**Background**

A university team enters a desert rover contest and needs a four-wheeled planetary exploration rover that drives itself or is driven by radio. One is built a year. It is a middle-priced machine: money counts, but a lost run costs more.

The team works with a general prototype shop and ordinary suppliers of castings, mouldings, composites, welded work, printed and machined parts, sheet work, coatings and electronics.

**Goals**

- Drive at 1 m/s or more on firm ground, and turn on the spot.
- Climb a 25° slope with the payload, and hold there without power.
- Keep all four wheels on the ground when two diagonally opposite wheels stand 150 mm higher than the others.
- Run for 1 hour on mixed ground, from 24 V.
- Carry a 14 kg payload at the front.
- Hold its radio antennas up to at least 1.3 m above the ground, and raise and stow them by command.
- Show from behind, in daylight, who is driving.

**Constraints**

- Stowed, it fits the contest's 1.2 m cube.
- Mass 36 kg without payload.
- At least 200 mm of ground clearance under the body.
- The payloads exist. Their feet take eight M6 screws round the edge of a 100 mm square, on a 50 mm grid, and two 6 mm dowels 100 mm apart on its diagonal. They need a flat face, 24 V at 15 A, and Ethernet.
- The team's stereo camera, 175 mm wide, looks forward.
- One button on the outside stops all driving and leaves the wheels held.
- Sun, heat and fine dust all day.
- The electronics bay opens without tools, with antennas and payload in place.

## Design

## What the ground asks

I allow 41 kg for the rover and 14 kg for the payload: 55 kg, or 540 N.

- **Climb:** 540 × sin 25° plus rolling drag of 0.2 × 540 × cos 25° is 326 N. At a 140 mm wheel radius that is 11.4 N m a wheel.
- **Turn on the spot:** four wheels scrub at 0.7 friction, 334 mm ahead of or behind the middle: 0.7 × 540 × 0.334 = 126 N m. Over a 936 mm track that is 135 N a side, or 9.4 N m a wheel. Rolling drag adds 3.8: 13.2 N m.
- **Bad landing:** one wheel carries all 540 N, with as much again sideways.

## Four wheels that follow the rocks

| Choice | Taken | Rejected, and why |
|---|---|---|
| Suspension | Two rigid rockers, averaged by a differential | A rigid frame lifts a wheel on the 150 mm diagonal. Six wheels add two more wheels and gearmotors, about 3.4 kg each |
| Steering | Different speeds left and right | Steered wheels add four actuators; scrubbing needs only 9.4 N m |
| Differential | Bar across the tail, with two links | A bevel gearbox needs cut gears and a housing for one machine |
| Pivot | In the front knee | Midway, its cross tube would run through the battery in a 76 mm deep body |
| Wheel support | Two bearings round the gearmotor | On the reducer's 14 mm shaft, 540 N × 140 mm = 76 N m gives 280 MPa, and loads the reducer's bearings |

The wheelbase is 668 mm. Diagonal wheels 150 mm up tilt each rocker by asin(150/668) = 13°. The stops allow 15° one way and 16.8° the other.

## A gearmotor for each wheel

A 200 W, 3,600 rpm brushless motor and a 40:1 planetary reducer give 90 rpm, or 1.3 m/s. The drive is rated at 15 N m and peaks at 30, which is also the reducer's limit. A 0.5 N m spring brake on the motor holds 20 N m at the wheel; the slope asks 228 × 0.14 / 4 = 8 N m.

An aluminium carrier is the fixed axle: gearmotor inside, two 80 × 100 × 10 bearings outside. Their centres lie 58 mm apart, either side of the tyre's middle, so the 76 N m side moment puts 1.3 kN on each. Seven M5 screws through aluminium pillars and sleeves tie the carrier to the leg. In the bad landing they take 135 N m, roughly 0.9 kN on the worst screw. The printed housing round them is only a cover.

The shaft carries torque alone, through a keyed hub and a printed four-spoke cap. At 30 N m the spokes see about 10 MPa. Aluminium sleeves carry the bolts' preload through the plastic.

The tyre is airless, since a puncture would end a run. Its 3.6 mm tread band springs on eight spiral spokes.

## Rockers, pivots and stops

Each rocker has two 20 mm slotted beams, 30 mm apart, and two 20 × 40 legs. The beams balance the front wheel about the pivot: in the bad landing 540 N × 0.186 m = 100 N m, or 3.3 kN in each beam. Pairs of 3.04 mm plates join them at the knees.

Turning on the spot loads the pivot hardest in normal use. The two wheels' scrub gives 95 N × 0.668 m = 63 N m, and their weight 50 N m at right angles: 80 N m together. Over 56 mm between bearing centres that is 1.4 kN on each 6004. The 20 mm steel stub axle sees about 100 MPa. A 53 mm cross tube joins the two pivot housings, so this bending stays off the side walls.

A pin 60 mm from the pivot ends the travel between polyurethane buffers. I take a rear wheel's 135 N × 0.482 m = 65 N m, times 1.4 for the knock: 90 N m, or 1.5 kN.

With all the weight on one rear wheel, a link carries about 550 N and bends the bar by 550 × 0.324 = 178 N m. The two plates, 64 mm deep at the hub, see 46 MPa there and about 53 MPa at the outer slots. The upper rod ends lean 23° when the first buffer touches, and their slim spacers allow 31°.

## A shallow box that keeps dust out

The walls are 6.35 mm plate, because the floor, decks and payload mount screw into threads in their edges. Pockets in the hidden faces take the weight back out, down to 1.6 mm. The floor is 1.21 mm sheet. A lid laps over both decks on a foam gasket; ten thumb screws hold it. Fans draw through washable filters, and foam mats close the vents.

## Antennas that fit the cube

Two PVC posts, braced by four wire stays, carry panels, radios, cameras and the status light. PVC weighs about half as much as aluminium of the same section, and the stays supply the stiffness. Fixed whips would stand 1,478 mm high, so each folds forward on a servo. Lifting a whip takes 0.055 kg × 9.81 × 0.208 m = 0.11 N m; the servo is rated at 0.8.

## Making one a year

Few pieces earn tooling, so most are cut, turned or printed.

| Pieces | Material | Process | What it asks of the shape |
|---|---|---|---|
| Walls, bulkheads, payload flange | 6061-T6 | Laser, drilled; walls and flange pocketed | Room for threads |
| Knee, foot, rim and bar plates | 6061-T6 | Laser | Flat outlines |
| Lid, brackets, battery cradle | 5052-H32 | Laser, bent | Open flanges |
| Beams, legs | 6063-T6 | Sawn, drilled | Square ends |
| Motor carriers, pivot housings, aluminium sleeves | 6061-T6 | Turned | Round, few chuckings |
| Stub axles, bar pin | 42CrMo4 | Turned, zinc plated | Shoulders |
| Cores, hub caps, clamps, covers | ASA, for sunlight | Printed | Flat bed face |
| Decks, panels | ASA sheet | Laser | Flat |
| Tyre halves | TPU | Moulded | Two halves, bonded |

Motors, reducers, bearings, rod ends, servos, radios and cameras are bought.

## Power, stopping and cables

The battery holds 24 V × 20 Ah = 480 Wh. Level driving takes 108 N × 1.3 m/s / 0.6 = 235 W, and the electronics, with the brakes held off, about 100 W: 1.4 hours.

The red button on the front deck opens a separate stop rail. That cuts the drivers' power stages and the brake coils directly, so motors feeding the bus cannot hold the brakes off.

Each drive has one 8 mm cable, which loops to the body near the pivot and plugs in under the floor.

## Putting it together and taking it apart

Frame first, then pivots, electronics and decks. Next come the rockers with drives and wheels, the mast, the bar and links, the stays and the lid. A rocker comes off after one pivot nut, its link bolt and two plugs.

## Check against the brief

| Target | Verdict |
|---|---|
| 1 m/s | Met: 1.3 m/s |
| Turn on the spot | Met on torque: 13.2 of 15 N m |
| Climb and hold at 25° | Met on torque if the four wheels share it: 11.4 of 15 N m, 8 of 20 N m; grip and sharing to be tested |
| 150 mm diagonal | Met: 13° of 15° |
| 1 hour at 24 V | 1.4 hours estimated, without the payload's own current; to be tested. Steady climbing would not last the hour. With the payload at a steady 15 A, missed: 480 / (335 + 360) = 0.7 hours; that takes about a 35 Ah battery, which lasts 840 / 695 = 1.2 hours and is 3.8 × 15 / 20 = 2.9 kg heavier |
| 14 kg payload, its face and supplies | Face met: eight M6 threads on the 50 mm grid and two 6 mm dowel holes 100 mm apart, in a flat flange. Ethernet met by a socket in the front deck. Load met at rest: 140 N over its middle bends the 3.04 mm arm plate to about 46 MPa, against 240 for 6061-T6. 15 A met: it loads its 20 A fuse to 75%, where a 15 A fuse would have nothing in hand. Rough ground to be tested: the printed risers and the ASA deck under the mount creep in the heat, so aluminium sleeves round its four M4 screws reach through both to the metal |
| Antennas 1.3 m up, moved by command | Met by the two whips: 1,478 mm at their tips. Telemetry goes over their radio too, through the computer and network switch, since the 900 MHz radios' built-in antennas are at most 735 mm up and would miss it. Those two radios are set silent |
| Light in daylight | To be tested |
| 1.2 m cube | Met: 948 long, 1,090 wide over the hub screws, 1,115 high |
| 36 kg | Missed: about 41 kg estimated, prints counted solid. At least 5 kg must come out, or 7.9 kg with the larger battery, plus what a deeper body adds, from sparser prints first, then from drives and wheels; how has to be worked out |
| 200 mm clearance | Met: about 230 mm under the cable loops |
| Stereo camera | Met: in the nose |
| Stop button | Met by the circuit; to be tested |
| Sun, heat, dust | To be tested: bay and motor temperatures in full sun, creep of the PVC posts under the stays' pull, and dust inside the bay |
| Bay opens without tools | Met for battery, fuses, boards and motor drivers; missed for the computer, one converter, network switch, contactor and brake chopper, which lie under screwed decks. They must move under the lid; the layout has to be worked out and may cost a deeper body. The larger battery surely does, at 66 × 35 / 20 = 116 mm high on its present footprint, and only upward, since the ground clearance has just 30 mm to spare |
| Middle price | Not costed; bought parts, shop hours and the tyre mould have to be priced |

Weak spots, of which the first three must be mended before release:

- A 540 N side blow at the foot of a rear wheel acts 482 mm behind the pivot and 302 mm below it. That is 307 N m, or about 5.5 kN on each pivot bearing, above a 6004's static limit of 5 kN. The bearings must be larger or further apart, sized with the wheel's upright load added. The blow also bends the two beams to about 150 MPa at the pivot plates, and twists them by 163 N m on top. 6063-T6 yields near 170 MPa, so they must become a stiffer, closed section.
- The M6 screws at the bar's ends rely on preload: 550 N × 24 mm = 13 N m would bend a loose one. Their tightening torque has to be worked out and their threads locked, or the screws held on both sides of the ball.
- The stops are sized for a 90 N m knock. All 540 N on one rear wheel, with the others in the air, would ask 260 N m of them, or 4.3 kN at the pin: pin, arm, buffers and channel have to be sized for that.
- The tyre mould serves only eight halves.
- The brakes have no hand release, so a dead rover is carried, 55 kg with its payload. Four webbing loops for its kit, not in the model yet, 1 m long and 30 mm wide, are to pass under the drive housings, between foot and tyre, for 14 kg a person. The pillars there take 540 / 4 = 135 N each time, as they do when the rover stands.

Not in the model below yet:

- Holding up its release: bay layout, mass, pivot bearings, beams, stops, the bar's end screws, and the battery, once the buyer says how long the payload draws 15 A.
- Can follow: the four webbing loops, and taking out the two silent radios. The left servo's lead runs through one of their housings, and its new way down has to be worked out.

design.py (build123d, millimetres) builds the pieces and their assembly, and ends with product, the parts list, where each made piece names the folder of its shop programs. Its other words: bodies: what moves as one, the first standing still; joins: how the copies of a body hold; joints: a tree, each at 0 in the pose drawn; stops: copies that meet at the end of a range; loops: pins that close a linkage; couples: gears, screws, belts and cables; rolls: how it runs on the floor; cables: drawn only; order: each copy with the way it comes from, and how far; show: about six seconds of the product at work; along: threaded on before the wire is fixed; carries: the load of its use; yearly: how many are made in a year; spec: the ratings, loads, sizes and flows of such a product; drives: what moves each axis; tools: tool points with their payload; unit: two parts of one bought reducer or screw. Part 1 of 4:

FILE: design.py
"""Four-wheel rocker rover with a bar differential, hub drives and a radio mast.

x points to the rover's right, y forward, z up. A "station" is a distance from the centre plane, along the axles.
"""

import math
from functools import cache

from build123d import *


# Stock sheet
LID_T, SKIN, TRAY_T, THIN, PLATE, THICK, PLASTIC = 0.91, 1.21, 1.52, 2.28, 3.04, 6.35, 3
FLOOR_T = SKIN
POCKET_FLOOR, POCKET_R, POCKET_H = 1.6, 7, 46  # pockets in the hidden faces of the thick plates
CLEAR = {3: 3.4, 4: 4.5, 5: 5.5, 6: 6.6, 8: 8.4, 10: 10.5}  # clearance holes
PITCH = {3: 0.5, 4: 0.7, 5: 0.8, 6: 1, 8: 1.25, 10: 1.5}
CLINCH_HOLE = {3: 4.2, 5: 6.4}
SWITCH_HOLE, SWITCH_DEPTH, SOCKET_D = 22.3, 42, 20  # 22 mm control stations; circular connectors with an M20 panel thread
INSERT_LENGTH = {4: 8, 5: 9}
PILOT = 2.8  # for 3.5 mm thread-forming screws

# Rocker
WHEEL_R, AXLE_Y, PIVOT_Z, LEG_ANGLE = 140, 334, 302, 41
KNEE_Y = AXLE_Y - (PIVOT_Z - WHEEL_R) / math.tan(math.radians(LEG_ANGLE))
LEG_SPAN = (PIVOT_Z - WHEEL_R) / math.sin(math.radians(LEG_ANGLE))
SLOT_SIZE = 20  # 20 series slotted extrusion
BEAM_LENGTH, BEAM_RISE, LEG_LENGTH, LEG_START = 248, 15, 160, 30
END_HOLES = (10, 26)  # from each end of a beam or leg
BEAM_START = KNEE_Y - BEAM_LENGTH / 2
LEG_END = LEG_SPAN - LEG_START - LEG_LENGTH  # from the axle
ROCKER_IN = 332
ROCKER_CORE = ROCKER_IN + PLATE
ROCKER_OUT = ROCKER_CORE + SLOT_SIZE + PLATE
ROCKER_DROP, ROCKER_LIFT, BAR_SWING = 15, 16.8, 26.5  # degrees: rear wheel down, the other one up, the bar
FOOT_R, FOOT_REACH, LINK_ON_FOOT = 53, 92, (47, 41)

# Rocker pivot, on two 6004 bearings
AXLE_D, PIVOT_BEARING = 20, (20, 42, 12)
PIVOT_IN, PIVOT_OUT, PIVOT_D, PIVOT_FLANGE_D, PIVOT_FLANGE_T, PIVOT_BOLT_R = 250, 318, 50.4, 80, 6, 33
TUBE_D, TUBE_WALL, TUBE_END, TUBE_SCREW = 53, 1.5, 283, 268
CAP_D, CAP_T, TOMMY_HOLE = 36, 12, (6, 8)

# Rocker stop: a pin on the rocker, between two buffers in a channel on the side wall
STOP_D, STOP_L, STOP_GRIP, STOP_ARM_T = 18, 20, 11, 9.53
BUFFER_D, BUFFER_H, BUFFER_OUT = 20, 6, 19
CHANNEL_W, CHANNEL_H, CHANNEL_WALL, CHANNEL_L, CHANNEL_PITCH = 75, 30, 6, 36, (36, 22)
STOP_DOWN, STOP_UP = (math.sin(math.radians(angle)) for angle in (ROCKER_DROP, ROCKER_LIFT))
STOP_R = (CHANNEL_W - 2 * (CHANNEL_WALL + BUFFER_H) - STOP_D) / (STOP_DOWN + STOP_UP)
CHANNEL_Z = PIVOT_Z + STOP_R * (STOP_UP - STOP_DOWN) / 2

# Hub drive
DRIVE_BORE, DRIVE_BOLT_R, WINDOW_D, RING_BORE, GROMMET_AT = 68, 45.5, 78, 72, 21
CARRIER_IN, CARRIER_FLANGE_D, CARRIER_FLANGE_T, CARRIER_BORE, CARRIER_OUT = 396, 100, 8, 74, 509
REDUCER_FACE, REDUCER_PILOT, REDUCER_BOLT_R, SHAFT_D, KEY_W, KEY_L = 496, 40, 26, 14, 5, 20  # size 60 planetary face
REDUCER_L, MOTOR_L, BRAKE_L, ENCODER_L, RATIO = 66, 58, 20, 9, 40
SHAFT_COLLAR, SHAFT_L = 5, 35
WHEEL_BEARING = (80, 100, 10)  # 61816
WHEEL_BEARINGS_AT = (434, 492)
WAIST_D, WAIST_RAMP = 77.4, 3.5  # the carrier beside its bearing seats; the ramp leads the inner bearing on
CIRCLIP_GROOVE = (76.5, 2.65)  # DIN 471, for an 80 mm shaft
HOUSING_OUT = 416.5
O_RING, O_RING_GROOVE, DRIVE_CABLE_D = (72, 2.5), (71.2, 78, 1.9), 8
WINDOW_ROOM = 0.6  # behind the window, which its O-ring presses against the end ring
DRIVE_ROOM_D = 97  # in the housing and the foot core; the tubes lie in grooves of its wall
SPACER_D, SPACER_BORE, DOWEL_D, DOWEL_L = 10, 6, 7.5, 2.5  # tubes on the M5 bolts of drives and wheels

# Wheel
TYRE_IN, TYRE_W, TYRE_SEAT_R, CROWN, SHOULDER_R, SECTORS = 418, 100, 89, 7, 12, 8
TREAD_SLOT, TREAD_DEPTH, TREAD_ROWS, TREAD_PITCH, GROOVE_W, ZIGZAG = (52, 11), 1.6, 5, 6.5, 4, (3, 8.5)
TYRE_BAND, TYRE_SIDE, TYRE_SPOKE, BEAD_T, BEAD_W, BEAD_LUG, TYRE_PINCH = 3.6, 2, 2.4, 2, 30, 4, 0.3
WHEEL_MIDDLE = TYRE_IN + TYRE_W / 2
RIM_IN, RIM_OUT = TYRE_IN + TYRE_PINCH, TYRE_IN + TYRE_W - TYRE_PINCH
RIM_R, RIM_BORE_R, RIM_TOOTH_R, RIM_SLOT_R, WHEEL_BOLT_R = 98, 62, 105, 84, 68
CAP_R, CAP_HUB_T, CAP_SEAT = 78, 14, 7
CAP_HOLLOW = (RIM_BORE_R + 0.5, 71.5, 8, 20)  # radii, depth, and the land round each bolt
CAP_SLEEVE, HUB_SLEEVE, SLEEVE_FLANGE_T = (8, 11), (7, 9), 1  # shank and flange
HUB_D, HUB_FLANGE_D, HUB_FLANGE_T, HUB_BOLT_R = 25, 48, 4, 18.5
HUB_IN = REDUCER_FACE + SHAFT_COLLAR
HUB_SEAT = RIM_OUT + THIN + CAP_HUB_T

# Body
SIDE, NOSE, TAIL, CORNER, BELLY, WALL_H = 290, 290, -318, 75, 270, 76
TOP, MID_Z, MID_Y = BELLY + WALL_H, BELLY + WALL_H / 2, (NOSE + TAIL) / 2
DECK = TOP + PLASTIC
MITRE = THICK * math.tan(math.radians(22.5))
FINGER_GAP, NOTCH = 2.2, 22
CORNER_LENGTH = CORNER * math.sqrt(2)
WING, WING_HOLE, WING_PITCH, CORNER_PITCH, BRACKET_H, BRACKET_BEND = 28, 20, 20, 30, 56, 2.5
BULKHEADS_Y, BULKHEAD_PITCH = (88, -185), 24
BULKHEAD_WINDOW, WINDOW_PITCH, WINDOW_DROP, CABLE_WINDOWS = (92, 55, 10), 104, 4.5, ((-2, 1, 2), (-2, 0, 1, 2))
LID_Y, LID_LAP, GASKET_T, GASKET_SQUEEZED = (-176, 79), 7, 5, 3.5
HATCH_Y = (LID_Y[0] + LID_LAP, LID_Y[1] - LID_LAP)
EDGE_X, EDGE_NOSE, EDGE_TAIL = SIDE - THICK / 2, NOSE - THICK / 2, TAIL + THICK / 2
VENT_X, CAMERA_Z, SIDE_VENT, SIDE_VENTS_Y, SIDE_VENT_Z = 100, 309, (56, 14, 6), (-50, 40), 310
NOSE_HOLES = [(-10, 25), (-36, 25), (-16, -2), (-9, -12), (-23, -12)]
MAT_T, SIDE_MAT, NOSE_MAT, NOSE_MAT_X = 5, (150, 30), (182, 68), -90
ARM_W, ARM_RISER, ARM_SCREW_X, TURNTABLE_D, PAYLOAD_GRID = 230, 12, 95, 166, 50
ARM_SLEEVE_D = 8  # round the four screws of the payload's mount
ARM_Y, ARM_SPAN = (EDGE_NOSE + BULKHEADS_Y[0]) / 2, EDGE_NOSE - BULKHEADS_Y[0]
PAD_Y, PAD_Z, PAD_SIZE, PAD_T = -166, 311, (104, 98), 18
GUIDE_X, GUIDE_Z, GUIDE_SIZE, GUIDE_PITCH = 87, 314, (28, 108, 18), 44

# Differential
BAR_Y, BAR_Z, BAR_HALF, BAR_CORE = -348, 312, 300, 16
BAR_FACE = BAR_CORE / 2 + PLATE
BAR_BOLT_X, BAR_SLOT_X, BAR_CORE_X, BLOCK_X, BLOCK_H = 160, 205, 135, 240, 26
BLOCK_HOLES = [(x, y) for x in (249, 264, 279) for y in (-7.5, 7.5)]
BAR_PIN_D, BUSH_D, BUSH_FLANGE_D, BUSH_FLANGE_T, BAR_HUB_D = 16, 20, 24, 2, 25
BALL_R, EYE_R, EYE_W, EYE_REACH, SHANK_D, SHANK_THREAD = 9.525, 14, 10.5, 43, 15, 20  # rod end ISO 12240-4, size 10
BALL_W, NECK_WALL, LINK_SPACER_D, LINK_SPACER_L = 24, 1, 14, 12  # over its two reducing spacers
UPPER_BOLT, LOWER_BOLT = 6, 8  # the eye tilts 31 degrees on the spacers for M6, 25 on those for M8
BALL_CONE = {UPPER_BOLT: (8.7, 10.6), LOWER_BOLT: (8.1, 9.2)}  # a spacer's neck and rim, from the ball's centre

# Mast
POST_X, POST_Y, POST_D, POST_WALL, POST_LENGTH, POST_FOOT = 121, -286, 33.4, 1.6, 762, BELLY + 3  # 1 inch pipe, SDR 21
POST_TOP, POST_BORE, POST_BOLTS_Z = POST_FOOT + POST_LENGTH, POST_D + 0.3, (290, 330)
CLAMPS_Z, CLAMP_H, CLAMP_R, CLAMP_GAP, EAR_T, EAR_REACH, EAR_HOLE = (473, 860), 50, 22.5, 0.8, 9, 34, (28, 15)
LUGS = [(x, z) for x in (-40, 40) for z in (-19, 19)]
PANEL_Y, PANEL_HALF, PANEL_WIDE, PANEL_LAP = POST_Y - 17, 98, 115, 10
PANEL_TOP, LIGHT_Z, LIGHT_SIZE, LIGHT_PITCH = 982, 932, 85, 70
RADIO_Z, RADIO_SCREWS, ACTION_Z, ACTION_SCREWS = 657, (-50, 50), 772, (-12, 12)
SIDE_RADIO_Z, SIDE_RADIO_H, SIDE_RADIO_W, SIDE_RADIO_X, SADDLE_H = 670, 200, 62, (18, 46), 20
BRACE_T, BRACE_FOOT, BRACE_TOE_H = 14, (40, 34, 20), 10
FORK_DEPTH, FORK_HALF, FORK_GAP, FORK_FLOOR, FORK_TOP, FORK_BOLT, HINGE_RISE = 65, (30, 26), 22, 12, 80, -36, 60
CHEEK_HALF, SOCKET_HALF, SOCKET_TOP, WHIP_SEAT, WHIP_LENGTH = 16, 17, 73, 33, 350
HINGE_Z, HINGE_BORE = POST_TOP + HINGE_RISE, 8.3
SERVO_CASE, SERVO_OFFSET = (40, 20, 38), 10  # standard servo, holes 48 x 10
SERVO_HOLES = [(y, z - SERVO_OFFSET) for y in (-5, 5) for z in (-24, 24)]
BAR_SCREW_X, BAR_SCREWS_Z, LOOKOUT_X, LOOKOUT_Z = POST_X - 26, (-12, 8), 63, -10
DOME_Y, DOME_SIZE, DOME_SCREW_X = -202, (196, 46, 36), 90
BREAKER_AT, DECK_GROMMETS = (-205, -248), [(-112, -240), (70, -245), (112, -240)]
STOP_BUTTON_AT, START_BUTTON_AT, PAYLOAD_SOCKETS = (240, 200), (185, 245), [(-15, 200), (15, 200)]
HUB_CASE, HUB_EAR_T, HUB_RISE, HUB_PORTS = (56, 40, 16), 2, 13, [(x, y) for y in (-8, 8) for x in (-18, 0, 18)]  # USB hub
OUTER_STAY_X, REAR_STAY_X = 230, 152
HARNESS_D, HARNESS_R, HARNESS_ANGLE, POST_TIES_Z = 10, 22, 105, (610, 730)  # on the front of the right post

# Electronics bay
BATTERY, BATTERY_Y, STRAP_X, STRAP_W, STRAP_FOOT = (280, 134, 66), -8, 90, 25, 20
FOAM_T, FOAM_SQUEEZED = 6, 4
STRAP_HOLES = [(x, BATTERY_Y + y * (BATTERY[1] / 2 + 10)) for x in (-STRAP_X, STRAP_X) for y in (-1, 1)]
TRAY_Y, TRAY_SIZE, MOUNT_H, STANDOFF_H = -138, (420, 78), 12, 8
TRAY_MOUNTS = [(x, y) for x in (-200, 200) for y in (-27, 27)]
POWER_BOARD, POWER_BOARD_X, CONTROL_BOARD, CONTROL_BOARD_X, BOARD_T = (180, 72), -104, (130, 72), 110, 1.6
INLET_X, INLET_Y, OUTLET_Y, COIL_PLUG_X, PAYLOAD_PLUG_X, CHOPPER_PLUG_X = -80, 12, 20, -67, 20, 33  # on the power board
DRIVER_PLUGS_X, CONVERTER_PLUGS_X, AUX_PLUGS_X = (-54, -35, -16, 3), (46, 55), (68, 75, 82)
PLUGS_Y, FEED_X, CAN_PLUGS_X, CAN_Y, IMU_PLUG = -19, 48, (27, 39), 28, (-56, 4)  # on the control board
PLUGS_X = {"satellite receiver": -52, "left servo": -38, "left radio": -26.5, "status light": -12.5, "right servo": -1, "right radio": 10.5, "camera hub": 24.5}
IMU_X, IMU_PITCH = 10, 24
DRIVE_SOCKETS = [(x, 58) for x in (-258, -218, 218, 258)]
FANS, FAN_PITCH, FILTER_T = [(-45, -230), (45, -230)], 50, 3
# Units that stand on the floor: size, distance between their two screws along x, places
FLOOR_UNITS = {"Motor driver": ((96, 56, 24), 84, [(x, y) for x in (-212, 212) for y in (5, -62)]),
               "Converter": ((44, 64, 22), 32, [(-205, 215), (248, -138)]),
               "Computer": ((110, 90, 42), 90, [(-100, 230)]),
               "Network switch": ((100, 70, 24), 80, [(100, 215)]),
               "Contactor": ((66, 42, 50), 54, [(-192, -216)]),
               "Brake chopper": ((80, 50, 30), 66, [(200, -222)]),
               "Main fuse": ((64, 24, 22), 50, [(-248, -116)]),
               "Coil fuse": ((44, 16, 18), 32, [(-248, -152)])}


# ---------------------------------------------------------------- sketches and features

def polar(r, angle):
    return r * math.cos(math.radians(angle)), r * math.sin(math.radians(angle))


def circle_of(r, count, start=0):
    return [polar(r, start + k * 360 / count) for k in range(count)]


def corners_of(w, h):
    return [(x * w / 2, y * h / 2) for x in (-1, 1) for y in (-1, 1)]


def on_leg(s, t):
    """A point of a knee, s down its leg and t above it."""
    c, n = polar(1, LEG_ANGLE)
    return s * c + t * n, t * c - s * n


def outline(points, radius=0, plane=Plane.XY):
    with BuildSketch(plane, mode=Mode.PRIVATE) as shape:
        Polygon(*points, align=None)
        if radius:
            fillet(shape.vertices(), radius)
    return shape.sketch


def slab(w, h, radius=0, at=(0, 0), plane=Plane.XY):
    return outline([(at[0] + x * w / 2, at[1] + y * h / 2) for x, y in ((-1, -1), (1, -1), (1, 1), (-1, 1))], radius, plane)


def turn(profile):
    """Revolves (radius, z) points about z."""
    revolve(outline(profile, plane=Plane.XZ), Axis.Z)


def block(x, y, z, mode=Mode.ADD):
    with Locations((x[0], y[0], z[0])):
        Box(x[1] - x[0], y[1] - y[0], z[1] - z[0], align=Align.MIN, mode=mode)


def rod(at, way, d, length, mode=Mode.ADD):
    with Locations(Plane(origin=at, z_dir=way).location):
        Cylinder(d / 2, length, align=(Align.CENTER, Align.CENTER, Align.MIN), mode=mode)


def bore(at, way, d, depth):
    rod(at, way, d, depth, Mode.SUBTRACT)


def holes(points, d):
    with Locations(*points):
        Cylinder(d / 2, 400, mode=Mode.SUBTRACT)


def pockets(sizes):
    """Lightens a thick plate from its upper face: (x, y, length, width) of each pocket."""
    with BuildSketch(Plane.XY.offset(POCKET_FLOOR), mode=Mode.PRIVATE) as plan:
        for x, y, w, h in sizes:
            with Locations((x, y)):
                RectangleRounded(w, h, POCKET_R)
    extrude(plan.sketch, THICK, dir=UP, mode=Mode.SUBTRACT)


def tapped(at, way, d, depth):
    """A blind thread, drilled three pitches deeper."""
    bore(at, way, d, depth)
    bore(at, way, d - PITCH[d], depth + 3 * PITCH[d])


def tube_profile(inside, outside, length, z=0):
    return [(inside / 2, z), (outside / 2, z), (outside / 2, z + length), (inside / 2, z + length)]


UP, DOWN, RIGHT, LEFT, FORE, AFT = (0, 0, 1), (0, 0, -1), (1, 0, 0), (-1, 0, 0), (0, 1, 0), (0, -1, 0)
FRONT_VIEW = Plane(origin=(0, 0, 0), x_dir=RIGHT, z_dir=AFT)  # sketches in x and z


# ---------------------------------------------------------------- wheel

WHEEL_BOLTS = circle_of(WHEEL_BOLT_R, 4, 45)
HUB_BOLTS = circle_of(HUB_BOLT_R, 6, 30)
SPIDER_T, SPIDER_LIP, SPIDER_LIP_R, SPIDER_RING_R, SPIDER_ARM, SPIDER_BOSS_R, SPIDER_CHAMFER = 12.7, 2, 47.5, 54, 5.2, 6, 0.5
SPIDER_FROM = WHEEL_BEARINGS_AT[1] - SPIDER_LIP - WHEEL_MIDDLE
SPIDER_SEAT_R = WHEEL_BEARING[1] / 2 - 0.015  # N7
WHEEL_SPACER_L, RIM_SPACER_L = 2 * SPIDER_FROM, RIM_OUT - WHEEL_MIDDLE - SPIDER_FROM - SPIDER_T
SLIT_BACK = [polar(106, -36), polar(119, -3), polar(126, 28)]
SLIT_BELLY = [polar(103, -36), polar(111, -3), polar(123, 28)]
SPOKE_LINE = [polar(TYRE_SEAT_R - 1, 0), polar(108, 3), polar(115, 18), polar(121, 32), polar(WHEEL_R + 1, 34)]


def tyre_section(inner, tread=0, side=0):
    """Half the tyre's section from that radius out, so far under its tread and its side."""
    radius, half = WHEEL_R - tread, TYRE_W / 2 - side
    with BuildSketch(Plane.XZ, mode=Mode.PRIVATE) as section:
        with BuildLine():
            ThreePointArc((radius - CROWN, -half), (radius, 0), (radius - CROWN, half))
            Polyline((radius - CROWN, half), (inner, half), (inner, -half), (radius - CROWN, -half))
        make_face()
        fillet(section.vertices().group_by(Axis.X)[-1], SHOULDER_R - side)
        Rectangle(3 * WHEEL_R, TYRE_W, align=(Align.CENTER, Align.MIN), mode=Mode.INTERSECT)
    return section.sketch


@cache
def tread_grooves():
    swing, step = ZIGZAG
    line = [(0, 0), *((swing * (-1) ** k, step * (k + 0.5)) for k in range(4)), (0, 4 * step)]
    edges = [(y - GROOVE_W / 2, z) for y, z in line] + [(y + GROOVE_W / 2, z) for y, z in line[::-1]]
    floor = [(WHEEL_R - TREAD_DEPTH - CROWN * (2 * z / TYRE_W) ** 2, z) for _, z in (line[0], line[3], line[-1])]
    with BuildPart(mode=Mode.PRIVATE) as groove:
        extrude(outline(edges, plane=Plane.YZ.offset(WHEEL_R - 8)), 10, dir=RIGHT)
        extrude(outline([(0, 0), *floor, (0, 4 * step)], plane=Plane.XZ), 10, both=True, mode=Mode.SUBTRACT)
    return [groove.part.rotate(Axis.Z, (k + 0.5) * 360 / SECTORS + TREAD_PITCH * (row - TREAD_ROWS // 2)) for k in range(SECTORS) for row in range(TREAD_ROWS)]


def tread_slots():
    """The outlines of the cross slots, under the tread."""
    with BuildSketch(*[Plane(origin=p, x_dir=UP, z_dir=p) for p in circle_of(WHEEL_R - 10, SECTORS)], mode=Mode.PRIVATE) as slots:
        SlotOverall(*TREAD_SLOT)
    return slots.sketch


def make_tyre():
    """Half a tyre, open at z = 0: tread and side wall spring on eight spiral spokes, which run between the slits."""
    # Two halves of solid polyurethane, 55 Shore D, bonded, since the printer takes no soft filament
    half = TYRE_W / 2
    with BuildSketch(mode=Mode.PRIVATE) as spoke:
        with BuildLine():
            FilletPolyline(*SPOKE_LINE, radius=14)
            offset(amount=TYRE_SPOKE / 2, side=Side.BOTH)
        make_face()
    with BuildSketch(mode=Mode.PRIVATE) as slit:
        with BuildLine():
            ThreePointArc(*SLIT_BACK)
            Line(SLIT_BACK[2], SLIT_BELLY[2])
            ThreePointArc(*SLIT_BELLY[::-1])
            Line(SLIT_BELLY[0], SLIT_BACK[0])
        make_face()
        fillet(slit.vertices(), 1.2)
    with BuildPart(mode=Mode.PRIVATE) as room:
        revolve(tyre_section(0, TYRE_BAND, TYRE_SIDE), Axis.Z)
        bore((0, 0, half - BEAD_W), UP, 2 * (TYRE_SEAT_R + BEAD_T), BEAD_W)
        with BuildSketch():
            with PolarLocations(0, SECTORS):
                add(spoke.sketch)
        extrude(amount=half, mode=Mode.SUBTRACT)
    with BuildPart() as tyre:
        revolve(tyre_section(TYRE_SEAT_R), Axis.Z)
        add(room.part, mode=Mode.SUBTRACT)
        with BuildSketch(Plane.XY.offset(half - BEAD_W)):  # lugs that take the drive from the spider's arms
            with PolarLocations(TYRE_SEAT_R - BEAD_LUG, SECTORS):
                Rectangle(BEAD_LUG + 0.5, SPIDER_ARM + 2 * TYRE_SPOKE, align=(Align.MIN, Align.CENTER))
                Rectangle(BEAD_LUG + 0.5, SPIDER_ARM, align=(Align.MIN, Align.CENTER), mode=Mode.SUBTRACT)
        extrude(amount=BEAD_W)
        with BuildSketch():
            with PolarLocations(0, SECTORS):
                add(slit.sketch)
        extrude(amount=half, mode=Mode.SUBTRACT)
        extrude(tread_slots(), 12, mode=Mode.SUBTRACT)
        add(tread_grooves(), mode=Mode.SUBTRACT)
    return tyre.part


def spider_outline():
    with BuildSketch(mode=Mode.PRIVATE) as star:
        Circle(SPIDER_RING_R)
        with PolarLocations(0, SECTORS // 2, 0, 180):
            Rectangle(2 * WHEEL_R, SPIDER_ARM)
        with Locations(*WHEEL_BOLTS):
            Circle(SPIDER_BOSS_R)
        fillet([v for v in star.vertices() if abs(math.hypot(v.X, v.Y) - SPIDER_RING_R) < 0.01], 3)
        Circle(TYRE_SEAT_R, mode=Mode.INTERSECT)
        Circle(SPIDER_LIP_R, mode=Mode.SUBTRACT)
    return star.sketch


def make_wheel_spider():
    # A ring round one wheel bearing, with an arm under each spoke of the tyre; the arms also shed the motor's heat
    seat = [(SPIDER_SEAT_R, SPIDER_LIP), (SPIDER_SEAT_R, SPIDER_T - SPIDER_CHAMFER), (SPIDER_SEAT_R + SPIDER_CHAMFER, SPIDER_T)]
    with BuildPart() as spider:
        extrude(spider_outline(), SPIDER_T)
        revolve(outline([(0, SPIDER_LIP), *seat, (0, SPIDER_T)], plane=Plane.XZ), Axis.Z, mode=Mode.SUBTRACT)
        holes(WHEEL_BOLTS, CLEAR[5])
    return spider.part


def make_spacer(length):
    """Carries an M5 bolt's force from metal to metal."""
    with BuildPart() as spacer:
        turn(tube_profile(SPACER_BORE, SPACER_D, length))
    return spacer.part


def sleeve_profile(bolt, shank, flange, length):
    return [(CLEAR[bolt] / 2, 0), (shank / 2 - 0.3, 0), (shank / 2 + 0.03, 0.5), (shank / 2 + 0.03, length - SLEEVE_FLANGE_T), (flange / 2, length - SLEEVE_FLANGE_T), (flange / 2, length), (CLEAR[bolt] / 2, length)]


CAP_SLEEVE_PROFILE, HUB_SLEEVE_PROFILE = sleeve_profile(5, *CAP_SLEEVE, CAP_SEAT + SLEEVE_FLANGE_T), sleeve_profile(4, *HUB_SLEEVE, CAP_HUB_T)


def make_cap_sleeve():
    """Takes a wheel nut's force through the hub cap."""
    with BuildPart() as sleeve:
        turn(CAP_SLEEVE_PROFILE)
    return sleeve.part


def make_hub_sleeve():
    """Takes a hub nut's force through the hub cap."""
    with BuildPart() as sleeve:
        turn(HUB_SLEEVE_PROFILE)
    return sleeve.part


def make_rim_plate():
    with BuildPart() as plate:
        with BuildSketch():
            Circle(RIM_R)
            with PolarLocations(0, SECTORS):
                Polygon((RIM_R - 2, -3.5), (RIM_TOOTH_R, -7), (RIM_TOOTH_R - 1.5, 0), (RIM_TOOTH_R, 7), (RIM_R - 2, 3.5), align=None)
            with PolarLocations(RIM_SLOT_R, SECTORS, 180 / SECTORS):
                SlotOverall(32, 11, rotation=90, mode=Mode.SUBTRACT)
            Circle(RIM_BORE_R, mode=Mode.SUBTRACT)
        extrude(amount=THIN)
        holes(WHEEL_BOLTS, CLEAR[5])
    return plate.part


def make_hub_cap():
    """Four spokes that carry the drive from the hub to the wheel bolts."""
    with BuildPart() as cap:
        turn([(HUB_D / 2 + 0.15, 0), (CAP_R, 0), (CAP_R, 3), (74, 4), (73, 10), (70, 13), (63, 13), (59, 10), (40, 10), (30, CAP_HUB_T), (HUB_D / 2 + 0.15, CAP_HUB_T)])
        with BuildSketch() as windows:
            Circle(58)
            Circle(33, mode=Mode.SUBTRACT)
            with PolarLocations(0, 2, 45, 180):
                Rectangle(2 * CAP_R, 15, mode=Mode.SUBTRACT)
            fillet(windows.vertices(), 9)
        extrude(amount=CAP_HUB_T, mode=Mode.SUBTRACT)
        inner, outer, depth, land = CAP_HOLLOW
        with BuildSketch():  # the rim is hollow toward the rim plate
            Circle(outer)
            Circle(inner, mode=Mode.SUBTRACT)
            with PolarLocations(0, 2, 45, 180):
                Rectangle(2 * CAP_R, land, mode=Mode.SUBTRACT)
        extrude(amount=depth, mode=Mode.SUBTRACT)
        holes(WHEEL_BOLTS, CAP_SLEEVE[0])
        holes(HUB_BOLTS, HUB_SLEEVE[0])
        for x, y in HUB_BOLTS:
            bore((x, y, 0), UP, HUB_SLEEVE[1] + 0.3, SLEEVE_FLANGE_T)
        with BuildSketch(Plane.XY.offset(CAP_SEAT)):
            with PolarLocations(WHEEL_BOLT_R + 4, len(WHEEL_BOLTS), 45):
                Rectangle(30, 12.5)
        extrude(amount=CAP_HUB_T, mode=Mode.SUBTRACT)
    return cap.part


HUB_L = HUB_SEAT - HUB_IN
HUB_PROFILE = [(SHAFT_D / 2, 0), (HUB_D / 2 - 0.8, 0), (HUB_D / 2, 2), (HUB_D / 2, HUB_L), (HUB_FLANGE_D / 2, HUB_L), (HUB_FLANGE_D / 2, HUB_L + HUB_FLANGE_T), (SHAFT_D / 2, HUB_L + HUB_FLANGE_T)]
KEYWAY_TO = SHAFT_D / 2 + 2.3  # DIN 6885


def make_drive_hub():
    with BuildPart() as hub:
        turn(HUB_PROFILE)
        block((0, KEYWAY_TO), (-KEY_W / 2, KEY_W / 2), (0, HUB_L + HUB_FLANGE_T), Mode.SUBTRACT)
        holes(HUB_BOLTS, CLEAR[4])
    return hub.part


# ---------------------------------------------------------------- hub drive

DRIVE_BOLTS = circle_of(DRIVE_BOLT_R, 8)[1:]
REDUCER_BOLTS, MOTOR_BOLTS, MOTOR_FLANGE_R, MOTOR_FLANGE_T = circle_of(REDUCER_BOLT_R, 4, 45), circle_of(32, 4, 45), 35.5, 4
CARRIER_L, CARRIER_NOSE = CARRIER_OUT - CARRIER_IN, REDUCER_FACE - CARRIER_IN
CARRIER_SHOULDER, CARRIER_GROOVE = WHEEL_BEARINGS_AT[0] - CARRIER_IN, WHEEL_BEARINGS_AT[1] + WHEEL_BEARING[2] - CARRIER_IN
CARRIER_R, CARRIER_RELIEF = WHEEL_BEARING[0] / 2 - 0.01, (WAIST_D, 90, CARRIER_SHOULDER - CARRIER_FLANGE_T - 4, CARRIER_FLANGE_T + 1)
WAIST_FROM, WAIST_TO = CARRIER_SHOULDER + WHEEL_BEARING[2] + 1, CARRIER_GROOVE - WHEEL_BEARING[2] - 1
CARRIER_WAIST = [(CARRIER_R + 0.3, WAIST_TO), (WAIST_D / 2, WAIST_TO - WAIST_RAMP), (WAIST_D / 2, WAIST_FROM + WAIST_RAMP), (CARRIER_R + 0.3, WAIST_FROM)]
CARRIER_OUTSIDE = [(CARRIER_R - 0.8, CARRIER_L), (CARRIER_R, CARRIER_L - 0.8), (CARRIER_R, CARRIER_SHOULDER), (42.5, CARRIER_SHOULDER), (42.5, CARRIER_FLANGE_T),
                   (CARRIER_FLANGE_D / 2, CARRIER_FLANGE_T), (CARRIER_FLANGE_D / 2, 0)]
CARRIER_ROOM = [(CARRIER_BORE / 2 + 0.5, 0), (CARRIER_BORE / 2, 0.5), (CARRIER_BORE / 2, CARRIER_NOSE), (REDUCER_PILOT / 2, CARRIER_NOSE)]
CARRIER_PILOT = [(REDUCER_PILOT / 2 + 0.6, CARRIER_L), (REDUCER_PILOT / 2, CARRIER_L - 1), (REDUCER_PILOT / 2, CARRIER_NOSE)]


def make_motor_carrier():
    # The fixed axle of a wheel: the gearmotor inside, the wheel bearings outside
    with BuildPart() as carrier:
        turn(CARRIER_OUTSIDE + CARRIER_ROOM + CARRIER_PILOT[1::-1])
        revolve(outline(tube_profile(CIRCLIP_GROOVE[0], 90, CIRCLIP_GROOVE[1], CARRIER_GROOVE), plane=Plane.XZ), Axis.Z, mode=Mode.SUBTRACT)
        revolve(outline(tube_profile(*CARRIER_RELIEF), plane=Plane.XZ), Axis.Z, mode=Mode.SUBTRACT)
        revolve(outline(CARRIER_WAIST, plane=Plane.XZ), Axis.Z, mode=Mode.SUBTRACT)
        holes(DRIVE_BOLTS, 5)
        holes(REDUCER_BOLTS, CLEAR[5])
    return carrier.part


HOUSING_SEAT_Z = CARRIER_IN - ROCKER_OUT
AXLE_PILLAR = [(SPACER_BORE / 2, -DOWEL_L), (DOWEL_D / 2 - 0.2, -DOWEL_L), (DOWEL_D / 2, 0.2 - DOWEL_L), (DOWEL_D / 2, 0), (SPACER_D / 2, 0), (SPACER_D / 2, HOUSING_SEAT_Z), (SPACER_BORE / 2, HOUSING_SEAT_Z)]


def make_drive_housing():
    """A cover round the pillars, which carry the wheel."""
    length = HOUSING_OUT - ROCKER_OUT
    with BuildPart() as housing:
        rod((0, 0, 0), UP, 2 * FOOT_R, length)
        loft([outline([(20, -34), (60, -22), (60, 22), (20, 34)], 4), outline([(20, -30), (54, -16), (54, 16), (20, 30)], 4, Plane.XY.offset(length - 8))])
        holes([(0, 0)], DRIVE_ROOM_D)
        bore((0, 0, HOUSING_SEAT_Z), UP, CARRIER_FLANGE_D + 0.4, length)  # pilot of the carrier
        for x, y in DRIVE_BOLTS:
            bore((x, y, 0), UP, SPACER_D + 0.3, HOUSING_SEAT_Z)
    return housing.part


def make_axle_pillar():
    """Stands between the foot plate, in which its end is a dowel, and the motor carrier."""
    with BuildPart() as pillar:
        turn(AXLE_PILLAR)
    return pillar.part


def make_end_ring():
    with BuildPart() as ring:
        turn(tube_profile(RING_BORE, 2 * FOOT_R, THICK))
        holes(DRIVE_BOLTS, CLEAR[5])
    return ring.part


GROMMET_HOLE, DECK_GROMMET_HOLE, LEAD_GROMMET_HOLE, BATTERY_WIRE_D = 16, 24, 9, 6


def make_drive_window():
    with BuildPart() as window:
        rod((0, 0, 0), UP, WINDOW_D, PLASTIC)
        block((0, WINDOW_D / 2 + 4), (-4, 4), (0, PLASTIC))  # clocks it in the foot plate
        holes([(GROMMET_AT, 0)], GROMMET_HOLE)
    return window.part


def make_reducer_case():
    # The front face is z = 0
    with BuildPart() as case:
        turn([(8.6, 3), (REDUCER_PILOT / 2 - 0.01, 3), (REDUCER_PILOT / 2 - 0.01, 0), (30, 0), (30, 7 - REDUCER_L), (MOTOR_FLANGE_R, 7 - REDUCER_L), (MOTOR_FLANGE_R, -REDUCER_L),
              (7, -REDUCER_L), (7, 5 - REDUCER_L), (24, 5 - REDUCER_L), (24, -16), (8.6, -16)])
        for x, y in MOTOR_BOLTS:
            bore((x, y, -REDUCER_L), UP, 3, 7)
        for x, y in REDUCER_BOLTS:
            bore((x, y, 0), DOWN, 5, 11)
    return case.part


def make_reducer_output():
    # Planet carrier and keyed shaft
    with BuildPart() as output:
        turn([(0, SHAFT_L), (SHAFT_D / 2 - 0.5, SHAFT_L), (SHAFT_D / 2 - 0.01, SHAFT_L - 0.5), (SHAFT_D / 2 - 0.01, SHAFT_COLLAR), (8.5, SHAFT_COLLAR), (8.5, -16.2), (23, -16.2),
              (23, 5.2 - REDUCER_L), (6.7, 5.2 - REDUCER_L), (6.7, -40), (0, -40)])
        with BuildSketch(Plane.YZ.offset(SHAFT_D / 2 - 3)):
            with Locations((0, SHAFT_L - KEY_L / 2 - 2)):
                SlotOverall(KEY_L, KEY_W, rotation=90)
        extrude(amount=KEY_W, mode=Mode.SUBTRACT)
        bore((0, 0, SHAFT_L), DOWN, 5, 14)
    return output.part


def make_key():
    with BuildPart() as key:
        with BuildSketch():
            SlotOverall(KEY_L, KEY_W)
        extrude(amount=KEY_W)
    return key.part


def make_motor_stator():
    # The face on the reducer is z = 0
    with BuildPart() as stator:
        turn([(4.1, 0), (MOTOR_FLANGE_R, 0), (MOTOR_FLANGE_R, -MOTOR_FLANGE_T), (28.5, -MOTOR_FLANGE_T), (28.5, -MOTOR_L), (4.1, -MOTOR_L), (4.1, 8 - MOTOR_L), (15.5, 8 - MOTOR_L), (15.5, -8), (4.1, -8)])
        holes(MOTOR_BOLTS, CLEAR[3])
    return stator.part


def make_motor_rotor():
    # Magnets, brake disc and encoder magnet on one shaft
    disc, tail = -MOTOR_L - 4, -MOTOR_L - BRAKE_L - 3
    with BuildPart() as rotor:
        turn([(0, 22), (3.5, 22), (4, 21.5), (4, -8.2), (15, -8.2), (15, 8.2 - MOTOR_L), (4, 8.2 - MOTOR_L), (4, disc), (19, disc), (19, disc - 3), (4, disc - 3), (4, tail), (0, tail)])
    return rotor.part


def make_brake():
    with BuildPart() as brake:
        turn([(20, 0), (25, 0), (25, -BRAKE_L), (4.5, -BRAKE_L), (4.5, -7.2), (20, -7.2)])
        rod((GROMMET_AT, 0, -BRAKE_L), DOWN, 12, ENCODER_L)  # keyed plug for phases, brake and sensors
    return brake.part


def make_encoder():
    with BuildPart() as encoder:
        turn([(5, 0), (14, 0), (14, -ENCODER_L), (0, -ENCODER_L), (0, -4), (5, -4)])
    return encoder.part


def make_ring(inside, outside, width):
    """Washers, seals, inserts, standoffs and the inner rings of bearings."""
    with BuildPart() as ring:
        turn(tube_profile(inside, outside, width))
    return ring.part


def make_outer_ring(inside, land, outside, width, race=0):
    """A bearing's outer ring with its seals and balls, which reach into the inner ring's race."""
    r, middle = inside / 2, width / 2
    balls = [(r, middle + 2), (r - race, middle + 1), (r - race, middle - 1), (r, middle - 2)] if race else []
    with BuildPart() as ring:
        turn([(r, 0.3), (land / 2, 0.3), (land / 2, 0), (outside / 2, 0), (outside / 2, width), (land / 2, width), (land / 2, width - 0.3), (r, width - 0.3), *balls])
    return ring.part


def make_wheel_inner_ring():
    r, width = WHEEL_BEARING[0] / 2, WHEEL_BEARING[2]
    with BuildPart() as ring:
        turn([(r, 0), (r + 3, 0), (r + 3, width / 2 - 2), (r + 2, width / 2 - 1), (r + 2, width / 2 + 1), (r + 3, width / 2 + 2), (r + 3, width), (r, width)])
    return ring.part


def make_circlip():
    with BuildPart() as clip:
        turn(tube_profile(CIRCLIP_GROOVE[0], 86, 2.5))
        block((0, 50), (-4, 4), (0, 3), Mode.SUBTRACT)
    return clip.part


def make_o_ring():
    with BuildPart() as ring:
        Torus(sum(O_RING) / 2, O_RING[1] / 2)
    return ring.part


def make_grommet(cable, hole):
    r, lip = hole / 2, cable / 2
    with BuildPart() as grommet:
        turn([(lip, -2), (r, -2), (r + 1, -0.8), (r + 1, 0), (r, 0), (r, PLASTIC), (r + 1, PLASTIC), (r + 1, PLASTIC + 0.8), (r, PLASTIC + 2), (lip, PLASTIC + 2)])
    return grommet.part


# ---------------------------------------------------------------- rocker

BEAM_BOLTS = [(-BEAM_START - e, y) for e in END_HOLES for y in (-BEAM_RISE, BEAM_RISE)]
KNEE_LEG_BOLTS = [on_leg(LEG_START + e, t) for e in END_HOLES for t in (-SLOT_SIZE / 2, SLOT_SIZE / 2)]
AXLE_SLEEVE = (AXLE_D + 0.5, 26)  # inside, outside
CORE_BOLTS = [(-50, 31.5), on_leg(58, 28), (-42, -35)]
KNEE_BOLTS = BEAM_BOLTS + KNEE_LEG_BOLTS + CORE_BOLTS
FOOT_BOLTS = [(LEG_END + e, t) for e in END_HOLES for t in (-SLOT_SIZE / 2, SLOT_SIZE / 2)]
LINK_HOLES = [(LINK_ON_FOOT[0], t * LINK_ON_FOOT[1]) for t in (-1, 1)]
CORE_FLOOR, FOOT_POCKET = 2, [(57.5, 23.2), (89, 23.2), (89, 28), (57.5, 48)]
KNEE_POCKET = [(-20, -38), on_leg(27, -29), on_leg(27, 31), (13, 34), (-20, 34)]
PIVOT_KNEE = [(-67, -44), (-20, -42), on_leg(36, -30), on_leg(68, -30), on_leg(68, 36), (14, 38), (-67, 38)]
REAR_KNEE = [(-60, -46), (-2, -48), on_leg(80, -33), on_leg(80, 36), (15, 38), (-60, 38)]


def slot_section(cells):
    """Outline of a slotted extrusion, one or two cells wide: 6 mm slots with 1.8 mm lips."""
    slot = [(-3.1, 0), (-3.1, 1.8), (-5.5, 1.8), (-5.5, 3.4), (-2.9, 6), (2.9, 6), (5.5, 3.4), (5.5, 1.8), (3.1, 1.8), (3.1, 0)]
    points = []
    for quarter, (count, depth) in enumerate(((cells, 1), (1, cells)) * 2):
        half, out = count * SLOT_SIZE / 2, depth * SLOT_SIZE / 2
        side = [(1 - half, -out), *((x + c, y - out) for c in slot_lines(count) for x, y in slot), (half - 1, -out)]
        points += [tuple(Vector(*p).rotate(Axis.Z, 90 * quarter))[:2] for p in side]
    return [(round(x, 3), round(y, 3)) for x, y in points]


def slot_lines(cells):
    return [(k - (cells - 1) / 2) * SLOT_SIZE for k in range(cells)]


SLOT_CORE, EXTRUSION_HOLE = 4.2, 5.2
SLOT_VOID = [(2.6, -8), (2.6, -5.4), (4.4, -3), (4.4, 3), (2.6, 5.4), (2.6, 8), (-2.6, 8), (-2.6, 5.4), (-4.4, 3), (-4.4, -3), (-2.6, -5.4), (-2.6, -8)]


def extrusion_holes(cells, length):
    return [(x, y) for e in END_HOLES for x in (e, length - e) for y in slot_lines(cells)]


def extrusion(cells, length):
    with BuildPart() as bar:
        with BuildSketch(Plane.YZ):
            Polygon(*slot_section(cells), align=None)
            with Locations(*[(c, 0) for c in slot_lines(cells)]):
                Circle(SLOT_CORE / 2, mode=Mode.SUBTRACT)
            if cells == 2:
                Polygon(*SLOT_VOID, align=None, mode=Mode.SUBTRACT)
        extrude(amount=length)
        holes(extrusion_holes(cells, length), EXTRUSION_HOLE)
    return bar.part


def make_beam():
    return extrusion(1, BEAM_LENGTH)


def make_leg():
    return extrusion(2, LEG_LENGTH)


def make_pivot_plate():
    with BuildPart() as plate:
        extrude(outline(PIVOT_KNEE, 7), PLATE)
        holes(KNEE_BOLTS, CLEAR[5])
        holes([(0, 0)], AXLE_D)
    return plate.part


def make_knee_plate():
    with BuildPart() as plate:
        extrude(outline(REAR_KNEE, 7), PLATE)
        holes(KNEE_BOLTS + [(0, 0)], CLEAR[5])
    return plate.part


def knee_core(shape, middle):
    """Fills a knee between its plates, and locates the ends of the beams and the leg."""
    half = SLOT_SIZE / 2 + 0.15
    with BuildPart() as core:
        extrude(outline(shape, 7), SLOT_SIZE)
        for y in (-BEAM_RISE, BEAM_RISE):
            block((-100, -BEAM_START), (y - half, y + half), (0, SLOT_SIZE), Mode.SUBTRACT)
        wide = SLOT_SIZE + 0.15
        extrude(outline([on_leg(LEG_START, -wide), on_leg(120, -wide), on_leg(120, wide), on_leg(LEG_START, wide)]), SLOT_SIZE, mode=Mode.SUBTRACT)
        with BuildSketch(Plane.XY.offset(CORE_FLOOR)):
            add(outline(KNEE_POCKET, 4))
            Circle(middle / 2 + 3, mode=Mode.SUBTRACT)
            Rectangle(120, 2, mode=Mode.SUBTRACT)  # a rib steadies the boss
        extrude(amount=SLOT_SIZE, mode=Mode.SUBTRACT)
        holes(CORE_BOLTS, CLEAR[5])
        holes([(0, 0)], middle)
    return core.part


def make_pivot_core():
    return knee_core(PIVOT_KNEE, AXLE_SLEEVE[1] + 0.4)


def make_knee_core():
    return knee_core(REAR_KNEE, CLEAR[5])


def foot_outline():
    with BuildSketch(mode=Mode.PRIVATE) as foot:
        with BuildLine():
            ThreePointArc((0, FOOT_R), (-FOOT_R, 0), (0, -FOOT_R))
            FilletPolyline((0, -FOOT_R), (56, -FOOT_R), (FOOT_REACH, -30), (FOOT_REACH, 30), (56, FOOT_R), (0, FOOT_R), radius=8)
        make_face()
    return foot.sketch


def window_seat(depth):
    """Room for the drive window and its tab."""
    bore((0, 0, 0), UP, WINDOW_D + 0.4, depth)
    block((0, WINDOW_D / 2 + 4.3), (-4.2, 4.2), (0, depth), Mode.SUBTRACT)


def make_foot_plate():
    with BuildPart() as plate:
        extrude(foot_outline(), PLATE, dir=UP)
        window_seat(PLATE)
        holes(DRIVE_BOLTS, DOWEL_D + 0.2)
        holes(FOOT_BOLTS, CLEAR[5])
        holes(LINK_HOLES, CLEAR[LOWER_BOLT])
    return plate.part


def make_foot_core():
    with BuildPart() as core:
        extrude(foot_outline(), SLOT_SIZE, dir=UP)
        block((LEG_END, 120), (-SLOT_SIZE - 0.15, SLOT_SIZE + 0.15), (0, SLOT_SIZE), Mode.SUBTRACT)
        holes([(0, 0)], DRIVE_BORE)
        window_seat(WINDOW_ROOM)
        revolve(outline(tube_profile(*O_RING_GROOVE), plane=Plane.XZ), Axis.Z, mode=Mode.SUBTRACT)  # O-ring groove
        bore((0, 0, 2 * CORE_FLOOR), UP, DRIVE_ROOM_D, SLOT_SIZE)
        for s in (-1, 1):
            extrude(outline([(x, s * y) for x, y in FOOT_POCKET], 2), SLOT_SIZE, dir=UP, mode=Mode.SUBTRACT)
        holes(DRIVE_BOLTS, SPACER_D + 0.3)
        holes(LINK_HOLES, LINK_SPACER_D + 0.3)
    return core.part


STOP_ARM = [(-26, -22), (-26, 22), (-55, 22), (-72, 9), (-72, -9), (-55, -22)]
STOP_PIN_PROFILE = [(CLEAR[8] / 2, 0), (STOP_D / 2, 0), (STOP_D / 2, STOP_L - 0.5), (STOP_D / 2 - 0.5, STOP_L), (7, STOP_L), (7, STOP_GRIP), (CLEAR[8] / 2, STOP_GRIP)]
CHANNEL_SCREWS = corners_of(*CHANNEL_PITCH)
CHANNEL_BULKHEAD_SCREWS = [(MID_Z - CHANNEL_Z + k * BULKHEAD_PITCH / 2, 0) for k in (-1, 1)]


def make_stop_arm():
    # Takes the four bolts of the beams in place of their nuts
    with BuildPart() as arm:
        extrude(outline(STOP_ARM, 4), STOP_ARM_T)
        holes(BEAM_BOLTS, 5)
        holes([(-STOP_R, 0)], 8)
    return arm.part


def make_stop_pin():
    with BuildPart() as pin:
        turn(STOP_PIN_PROFILE)
    return pin.part


def make_stop_channel():
    # Its back lies on y = 0, and x points up
    inside = CHANNEL_W / 2 - CHANNEL_WALL
    with BuildPart() as channel:
        block((-CHANNEL_W / 2, CHANNEL_W / 2), (0, CHANNEL_H), (-CHANNEL_L / 2, CHANNEL_L / 2))
        block((-inside, inside), (CHANNEL_WALL, CHANNEL_H), (-CHANNEL_L, CHANNEL_L), Mode.SUBTRACT)
        bore((-CHANNEL_W / 2, BUFFER_OUT, 0), RIGHT, 5, CHANNEL_W)
        for points, d in ((CHANNEL_SCREWS, 5), (CHANNEL_BULKHEAD_SCREWS, 4)):
            for x, z in points:
                bore((x, 0, z), FORE, CLEAR[d], CHANNEL_WALL)
    return channel.part


def make_cable_tie(width):
    """Round a beam or leg of that width and the cable under it."""
    w, h = width / 2, SLOT_SIZE / 2
    loop = [(w, -h), (w, h), (-w, h), (-w - 14, 5), (-w - 14, -5), (-w, -h)]
    with BuildPart() as tie:
        with BuildSketch():
            inside = Polygon(*loop, align=None, mode=Mode.PRIVATE)
            add(offset(inside, 1, mode=Mode.PRIVATE))
            add(inside, mode=Mode.SUBTRACT)
        extrude(amount=4.5)
    return tie.part


def make_post_tie():
    """Round a post and the harness on it."""
    spread = math.degrees(math.acos((POST_D - HARNESS_D) / 2 / HARNESS_R))
    with BuildPart() as tie:
        with BuildSketch():
            for grown, mode in ((1, Mode.ADD), (0, Mode.SUBTRACT)):
                rounds = [(Vector(), POST_D / 2 + grown), (Vector(*polar(HARNESS_R, HARNESS_ANGLE)), HARNESS_D / 2 + grown)]
                Polygon(*(centre + Vector(*polar(r, HARNESS_ANGLE + k * spread)) for k in (-1, 1) for centre, r in rounds[::-k]), align=None, mode=mode)
                for centre, r in rounds:
                    with Locations(centre):
                        Circle(r, mode=mode)
        extrude(amount=4.5)
    return tie.part



PIVOT_L, PIVOT_SEAT_R, PIVOT_W = PIVOT_OUT - PIVOT_IN, PIVOT_BEARING[1] / 2 - 0.006, PIVOT_BEARING[2]
PIVOT_FLANGE = SIDE - PIVOT_IN
PIVOT_BOLTS = circle_of(PIVOT_BOLT_R, 4, 45)
PIVOT_R = PIVOT_D / 2 - 0.03
HOUSING_INNER_END = [(PIVOT_R - 0.6, 0), (PIVOT_R, 0.6), (PIVOT_R, PIVOT_FLANGE), (PIVOT_FLANGE_D / 2, PIVOT_FLANGE), (PIVOT_FLANGE_D / 2, PIVOT_FLANGE + PIVOT_FLANGE_T)]
HOUSING_OUTER_END = [(PIVOT_R - 1, PIVOT_L), (PIVOT_R, PIVOT_L - 1), (PIVOT_R, PIVOT_FLANGE + PIVOT_FLANGE_T), (PIVOT_FLANGE_D / 2, PIVOT_FLANGE + PIVOT_FLANGE_T)]
HOUSING_SEAT = [(PIVOT_SEAT_R + 0.5, 0), (PIVOT_SEAT_R, 0.5), (PIVOT_SEAT_R, PIVOT_W), (18.5, PIVOT_W)]
HOUSING_RECESS = (44, TUBE_SCREW - PIVOT_IN + 6, PIVOT_L - PIVOT_W - 3)  # diameter, from, to

def make_pivot_housing():
    with BuildPart() as housing:
        turn(HOUSING_INNER_END + HOUSING_OUTER_END[2::-1] + [(r, PIVOT_L - z) for r, z in HOUSING_SEAT] + HOUSING_SEAT[::-1])
        d, start, end = HOUSING_RECESS
        bore((0, 0, start), UP, d, end - start)
        holes(PIVOT_BOLTS, CLEAR[6])
        bore((0, PIVOT_D, TUBE_SCREW - PIVOT_IN), AFT, 4, PIVOT_D)
    return housing.part


STUB_R, STUB_THREAD, STUB_BORE = AXLE_D / 2 - 0.005, 13, (12, 70)
STUB_COLLAR, STUB_KNEE = ROCKER_IN - PIVOT_IN, ROCKER_OUT - PIVOT_IN - 0.3
STUB_TIP, STUB_TOMMY = STUB_KNEE + 32, (0, 16, STUB_COLLAR - 6)
STUB_INNER_END = [(STUB_R - 1, -STUB_THREAD), (STUB_R, 1 - STUB_THREAD), (STUB_R, PIVOT_L), (13, PIVOT_L), (13, PIVOT_L + 2), (16, PIVOT_L + 2), (16, STUB_COLLAR)]
STUB_OUTER_END = [(4, STUB_TIP), (5, STUB_TIP - 1), (5, STUB_KNEE), (STUB_R - 0.3, STUB_KNEE), (STUB_R - 0.01, STUB_KNEE - 0.3), (STUB_R - 0.01, STUB_COLLAR), (16, STUB_COLLAR)]


def make_stub_axle():
    """z = 0 at the inner bearing; M20 x 1 inside the body, M10 outside."""
    with BuildPart() as axle:
        turn([(0, -STUB_THREAD), *STUB_INNER_END, *STUB_OUTER_END[-2::-1], (0, STUB_TIP)])
        bore((0, 0, -STUB_THREAD), UP, *STUB_BORE)
        bore(STUB_TOMMY, AFT, *TOMMY_HOLE)  # holds it while its nuts are tightened
    return axle.part


SPACER_L = PIVOT_L - 2 * PIVOT_W
CAP_PROFILE = [(CLEAR[10] / 2, 0), (CAP_D / 2, 0), (CAP_D / 2, 5), (CAP_D / 2 - 3, 9), (11, CAP_T), (CLEAR[10] / 2, CAP_T)]


def make_bearing_spacer():
    with BuildPart() as spacer:
        turn(tube_profile(*AXLE_SLEEVE, SPACER_L))
    return spacer.part


def make_knee_sleeve():
    """Takes the axle nut's force through the printed core."""
    with BuildPart() as sleeve:
        turn(tube_profile(*AXLE_SLEEVE, SLOT_SIZE))
    return sleeve.part


def make_pivot_cap():
    with BuildPart() as cap:
        turn(CAP_PROFILE)
    return cap.part


TUBE_SOCKET = [(PIVOT_D / 2 + 0.4, TUBE_END), (PIVOT_D / 2, TUBE_END - 0.4), (PIVOT_D / 2, PIVOT_IN - 1), (TUBE_D / 2 - TUBE_WALL, PIVOT_IN - 2)]


def make_cross_tube():
    """Its ends are bored to fit the pivot housings, so that it takes the rockers' bending off the side walls."""
    with BuildPart() as tube:
        end = [(TUBE_D / 2, TUBE_END), *TUBE_SOCKET]
        turn(end + [(r, -z) for r, z in end[::-1]])
        for z in (-TUBE_SCREW, TUBE_SCREW):
            bore((0, 0, z), FORE, CLEAR[4], TUBE_D)
    return tube.part


def make_buffer():
    """Polyurethane buffer with an M5 stud."""
    with BuildPart() as buffer:
        rod((0, 0, 0), UP, BUFFER_D, BUFFER_H)
        rod((0, 0, 0), DOWN, 5, 6)
    return buffer.part


# ---------------------------------------------------------------- differential

BAR_EDGE = [(20, 32), (BLOCK_X, 15), (BAR_HALF, 14)]
BAR_POCKETS = [(146, 16), (178.5, 25), (228, 18)]  # place, width
BAR_HOLES = [(s * x, y) for s in (-1, 1) for x, y in BLOCK_HOLES]


def bar_half_height(x):
    (x0, h0), (x1, h1) = BAR_EDGE[:2]
    return h0 + (h1 - h0) * (x - x0) / (x1 - x0)


def make_bar_plate():
    half = [(x, -y) for x, y in BAR_EDGE] + BAR_EDGE[::-1]
    with BuildPart() as plate:
        extrude(outline(half + [(-x, -y) for x, y in half], 3), PLATE)
        for s in (-1, 1):
            extrude(outline([(s * 28, -14), (s * 128, -6), (s * 128, 6), (s * 28, 14)], 4), PLATE, mode=Mode.SUBTRACT)
            extrude(slab(22, 10, 4.5, (s * BAR_SLOT_X, 0)), PLATE, mode=Mode.SUBTRACT)
        holes([(0, 0)], BAR_HUB_D)
        holes([(-BAR_BOLT_X, 0), (BAR_BOLT_X, 0)], CLEAR[5])
        holes(BAR_HOLES, CLEAR[4])
    return plate.part


def make_bar_core():
    near, far = bar_half_height(BAR_CORE_X), bar_half_height(BLOCK_X)
    with BuildPart() as core:
        extrude(outline([(BAR_CORE_X, -near), (BLOCK_X, -far), (BLOCK_X, far), (BAR_CORE_X, near)], 2), BAR_CORE)
        extrude(slab(22, 10, 4.5, (BAR_SLOT_X, 0)), BAR_CORE, mode=Mode.SUBTRACT)
        for x, w in BAR_POCKETS:
            extrude(slab(w, 2 * bar_half_height(x + w / 2) - 6, 2, (x, 0), Plane.XY.offset(CORE_FLOOR)), BAR_CORE, mode=Mode.SUBTRACT)
        holes([(BAR_BOLT_X, 0)], CLEAR[5])
    return core.part


BLOCK_THREAD = 16


def make_bar_end():
    with BuildPart() as end:
        block((BLOCK_X, BAR_HALF), (-BLOCK_H / 2, BLOCK_H / 2), (0, BAR_CORE))
        holes(BLOCK_HOLES, CLEAR[4])
        tapped((BAR_HALF, 0, BAR_CORE / 2), LEFT, UPPER_BOLT, BLOCK_THREAD)
    return end.part


BAR_HUB_END = [(BAR_HUB_D / 2 - 0.5, BAR_FACE), (BAR_HUB_D / 2 + 0.02, BAR_FACE - 0.5), (BAR_HUB_D / 2 + 0.02, BAR_CORE / 2), (17, BAR_CORE / 2)]
BAR_PIN_GAP = TAIL - BAR_Y - BAR_FACE - BUSH_FLANGE_T - 0.1
BAR_PIN_SHOULDER = BAR_PIN_GAP + 2 * (BAR_FACE + BUSH_FLANGE_T + 0.1)
BAR_PIN_TIP, BAR_PIN_TAIL, BAR_PIN_TOMMY = BAR_PIN_SHOULDER + 27, -21, (0, 15, 8)
BAR_PIN_OUTER_END = [(4, BAR_PIN_TIP), (5, BAR_PIN_TIP - 1), (5, BAR_PIN_SHOULDER), (BAR_PIN_D / 2 - 0.02, BAR_PIN_SHOULDER), (BAR_PIN_D / 2 - 0.02, BAR_PIN_GAP), (15, BAR_PIN_GAP), (15, 0)]
BAR_PIN_INNER_END = [(4, BAR_PIN_TAIL), (5, BAR_PIN_TAIL + 1), (5, 0), (15, 0)]


def make_bar_hub():
    with BuildPart() as hub:
        turn([(BUSH_D / 2, BAR_FACE), *BAR_HUB_END, *[(r, -z) for r, z in BAR_HUB_END[::-1]], (BUSH_D / 2, -BAR_FACE)])
    return hub.part


def make_bush():
    with BuildPart() as bush:
        turn([(BAR_PIN_D / 2, -10), (BUSH_D / 2 + 0.02, -10), (BUSH_D / 2 + 0.02, 0), (BUSH_FLANGE_D / 2, 0), (BUSH_FLANGE_D / 2, BUSH_FLANGE_T), (BAR_PIN_D / 2, BUSH_FLANGE_T)])
    return bush.part


def make_bar_pin():
    """z = 0 at the rear wall; M10 at both ends."""
    with BuildPart() as pin:
        turn([(0, BAR_PIN_TIP), *BAR_PIN_OUTER_END, *BAR_PIN_INNER_END[-2::-1], (0, BAR_PIN_TAIL)])
        bore(BAR_PIN_TOMMY, AFT, *TOMMY_HOLE)  # holds it while its nuts are tightened
    return pin.part
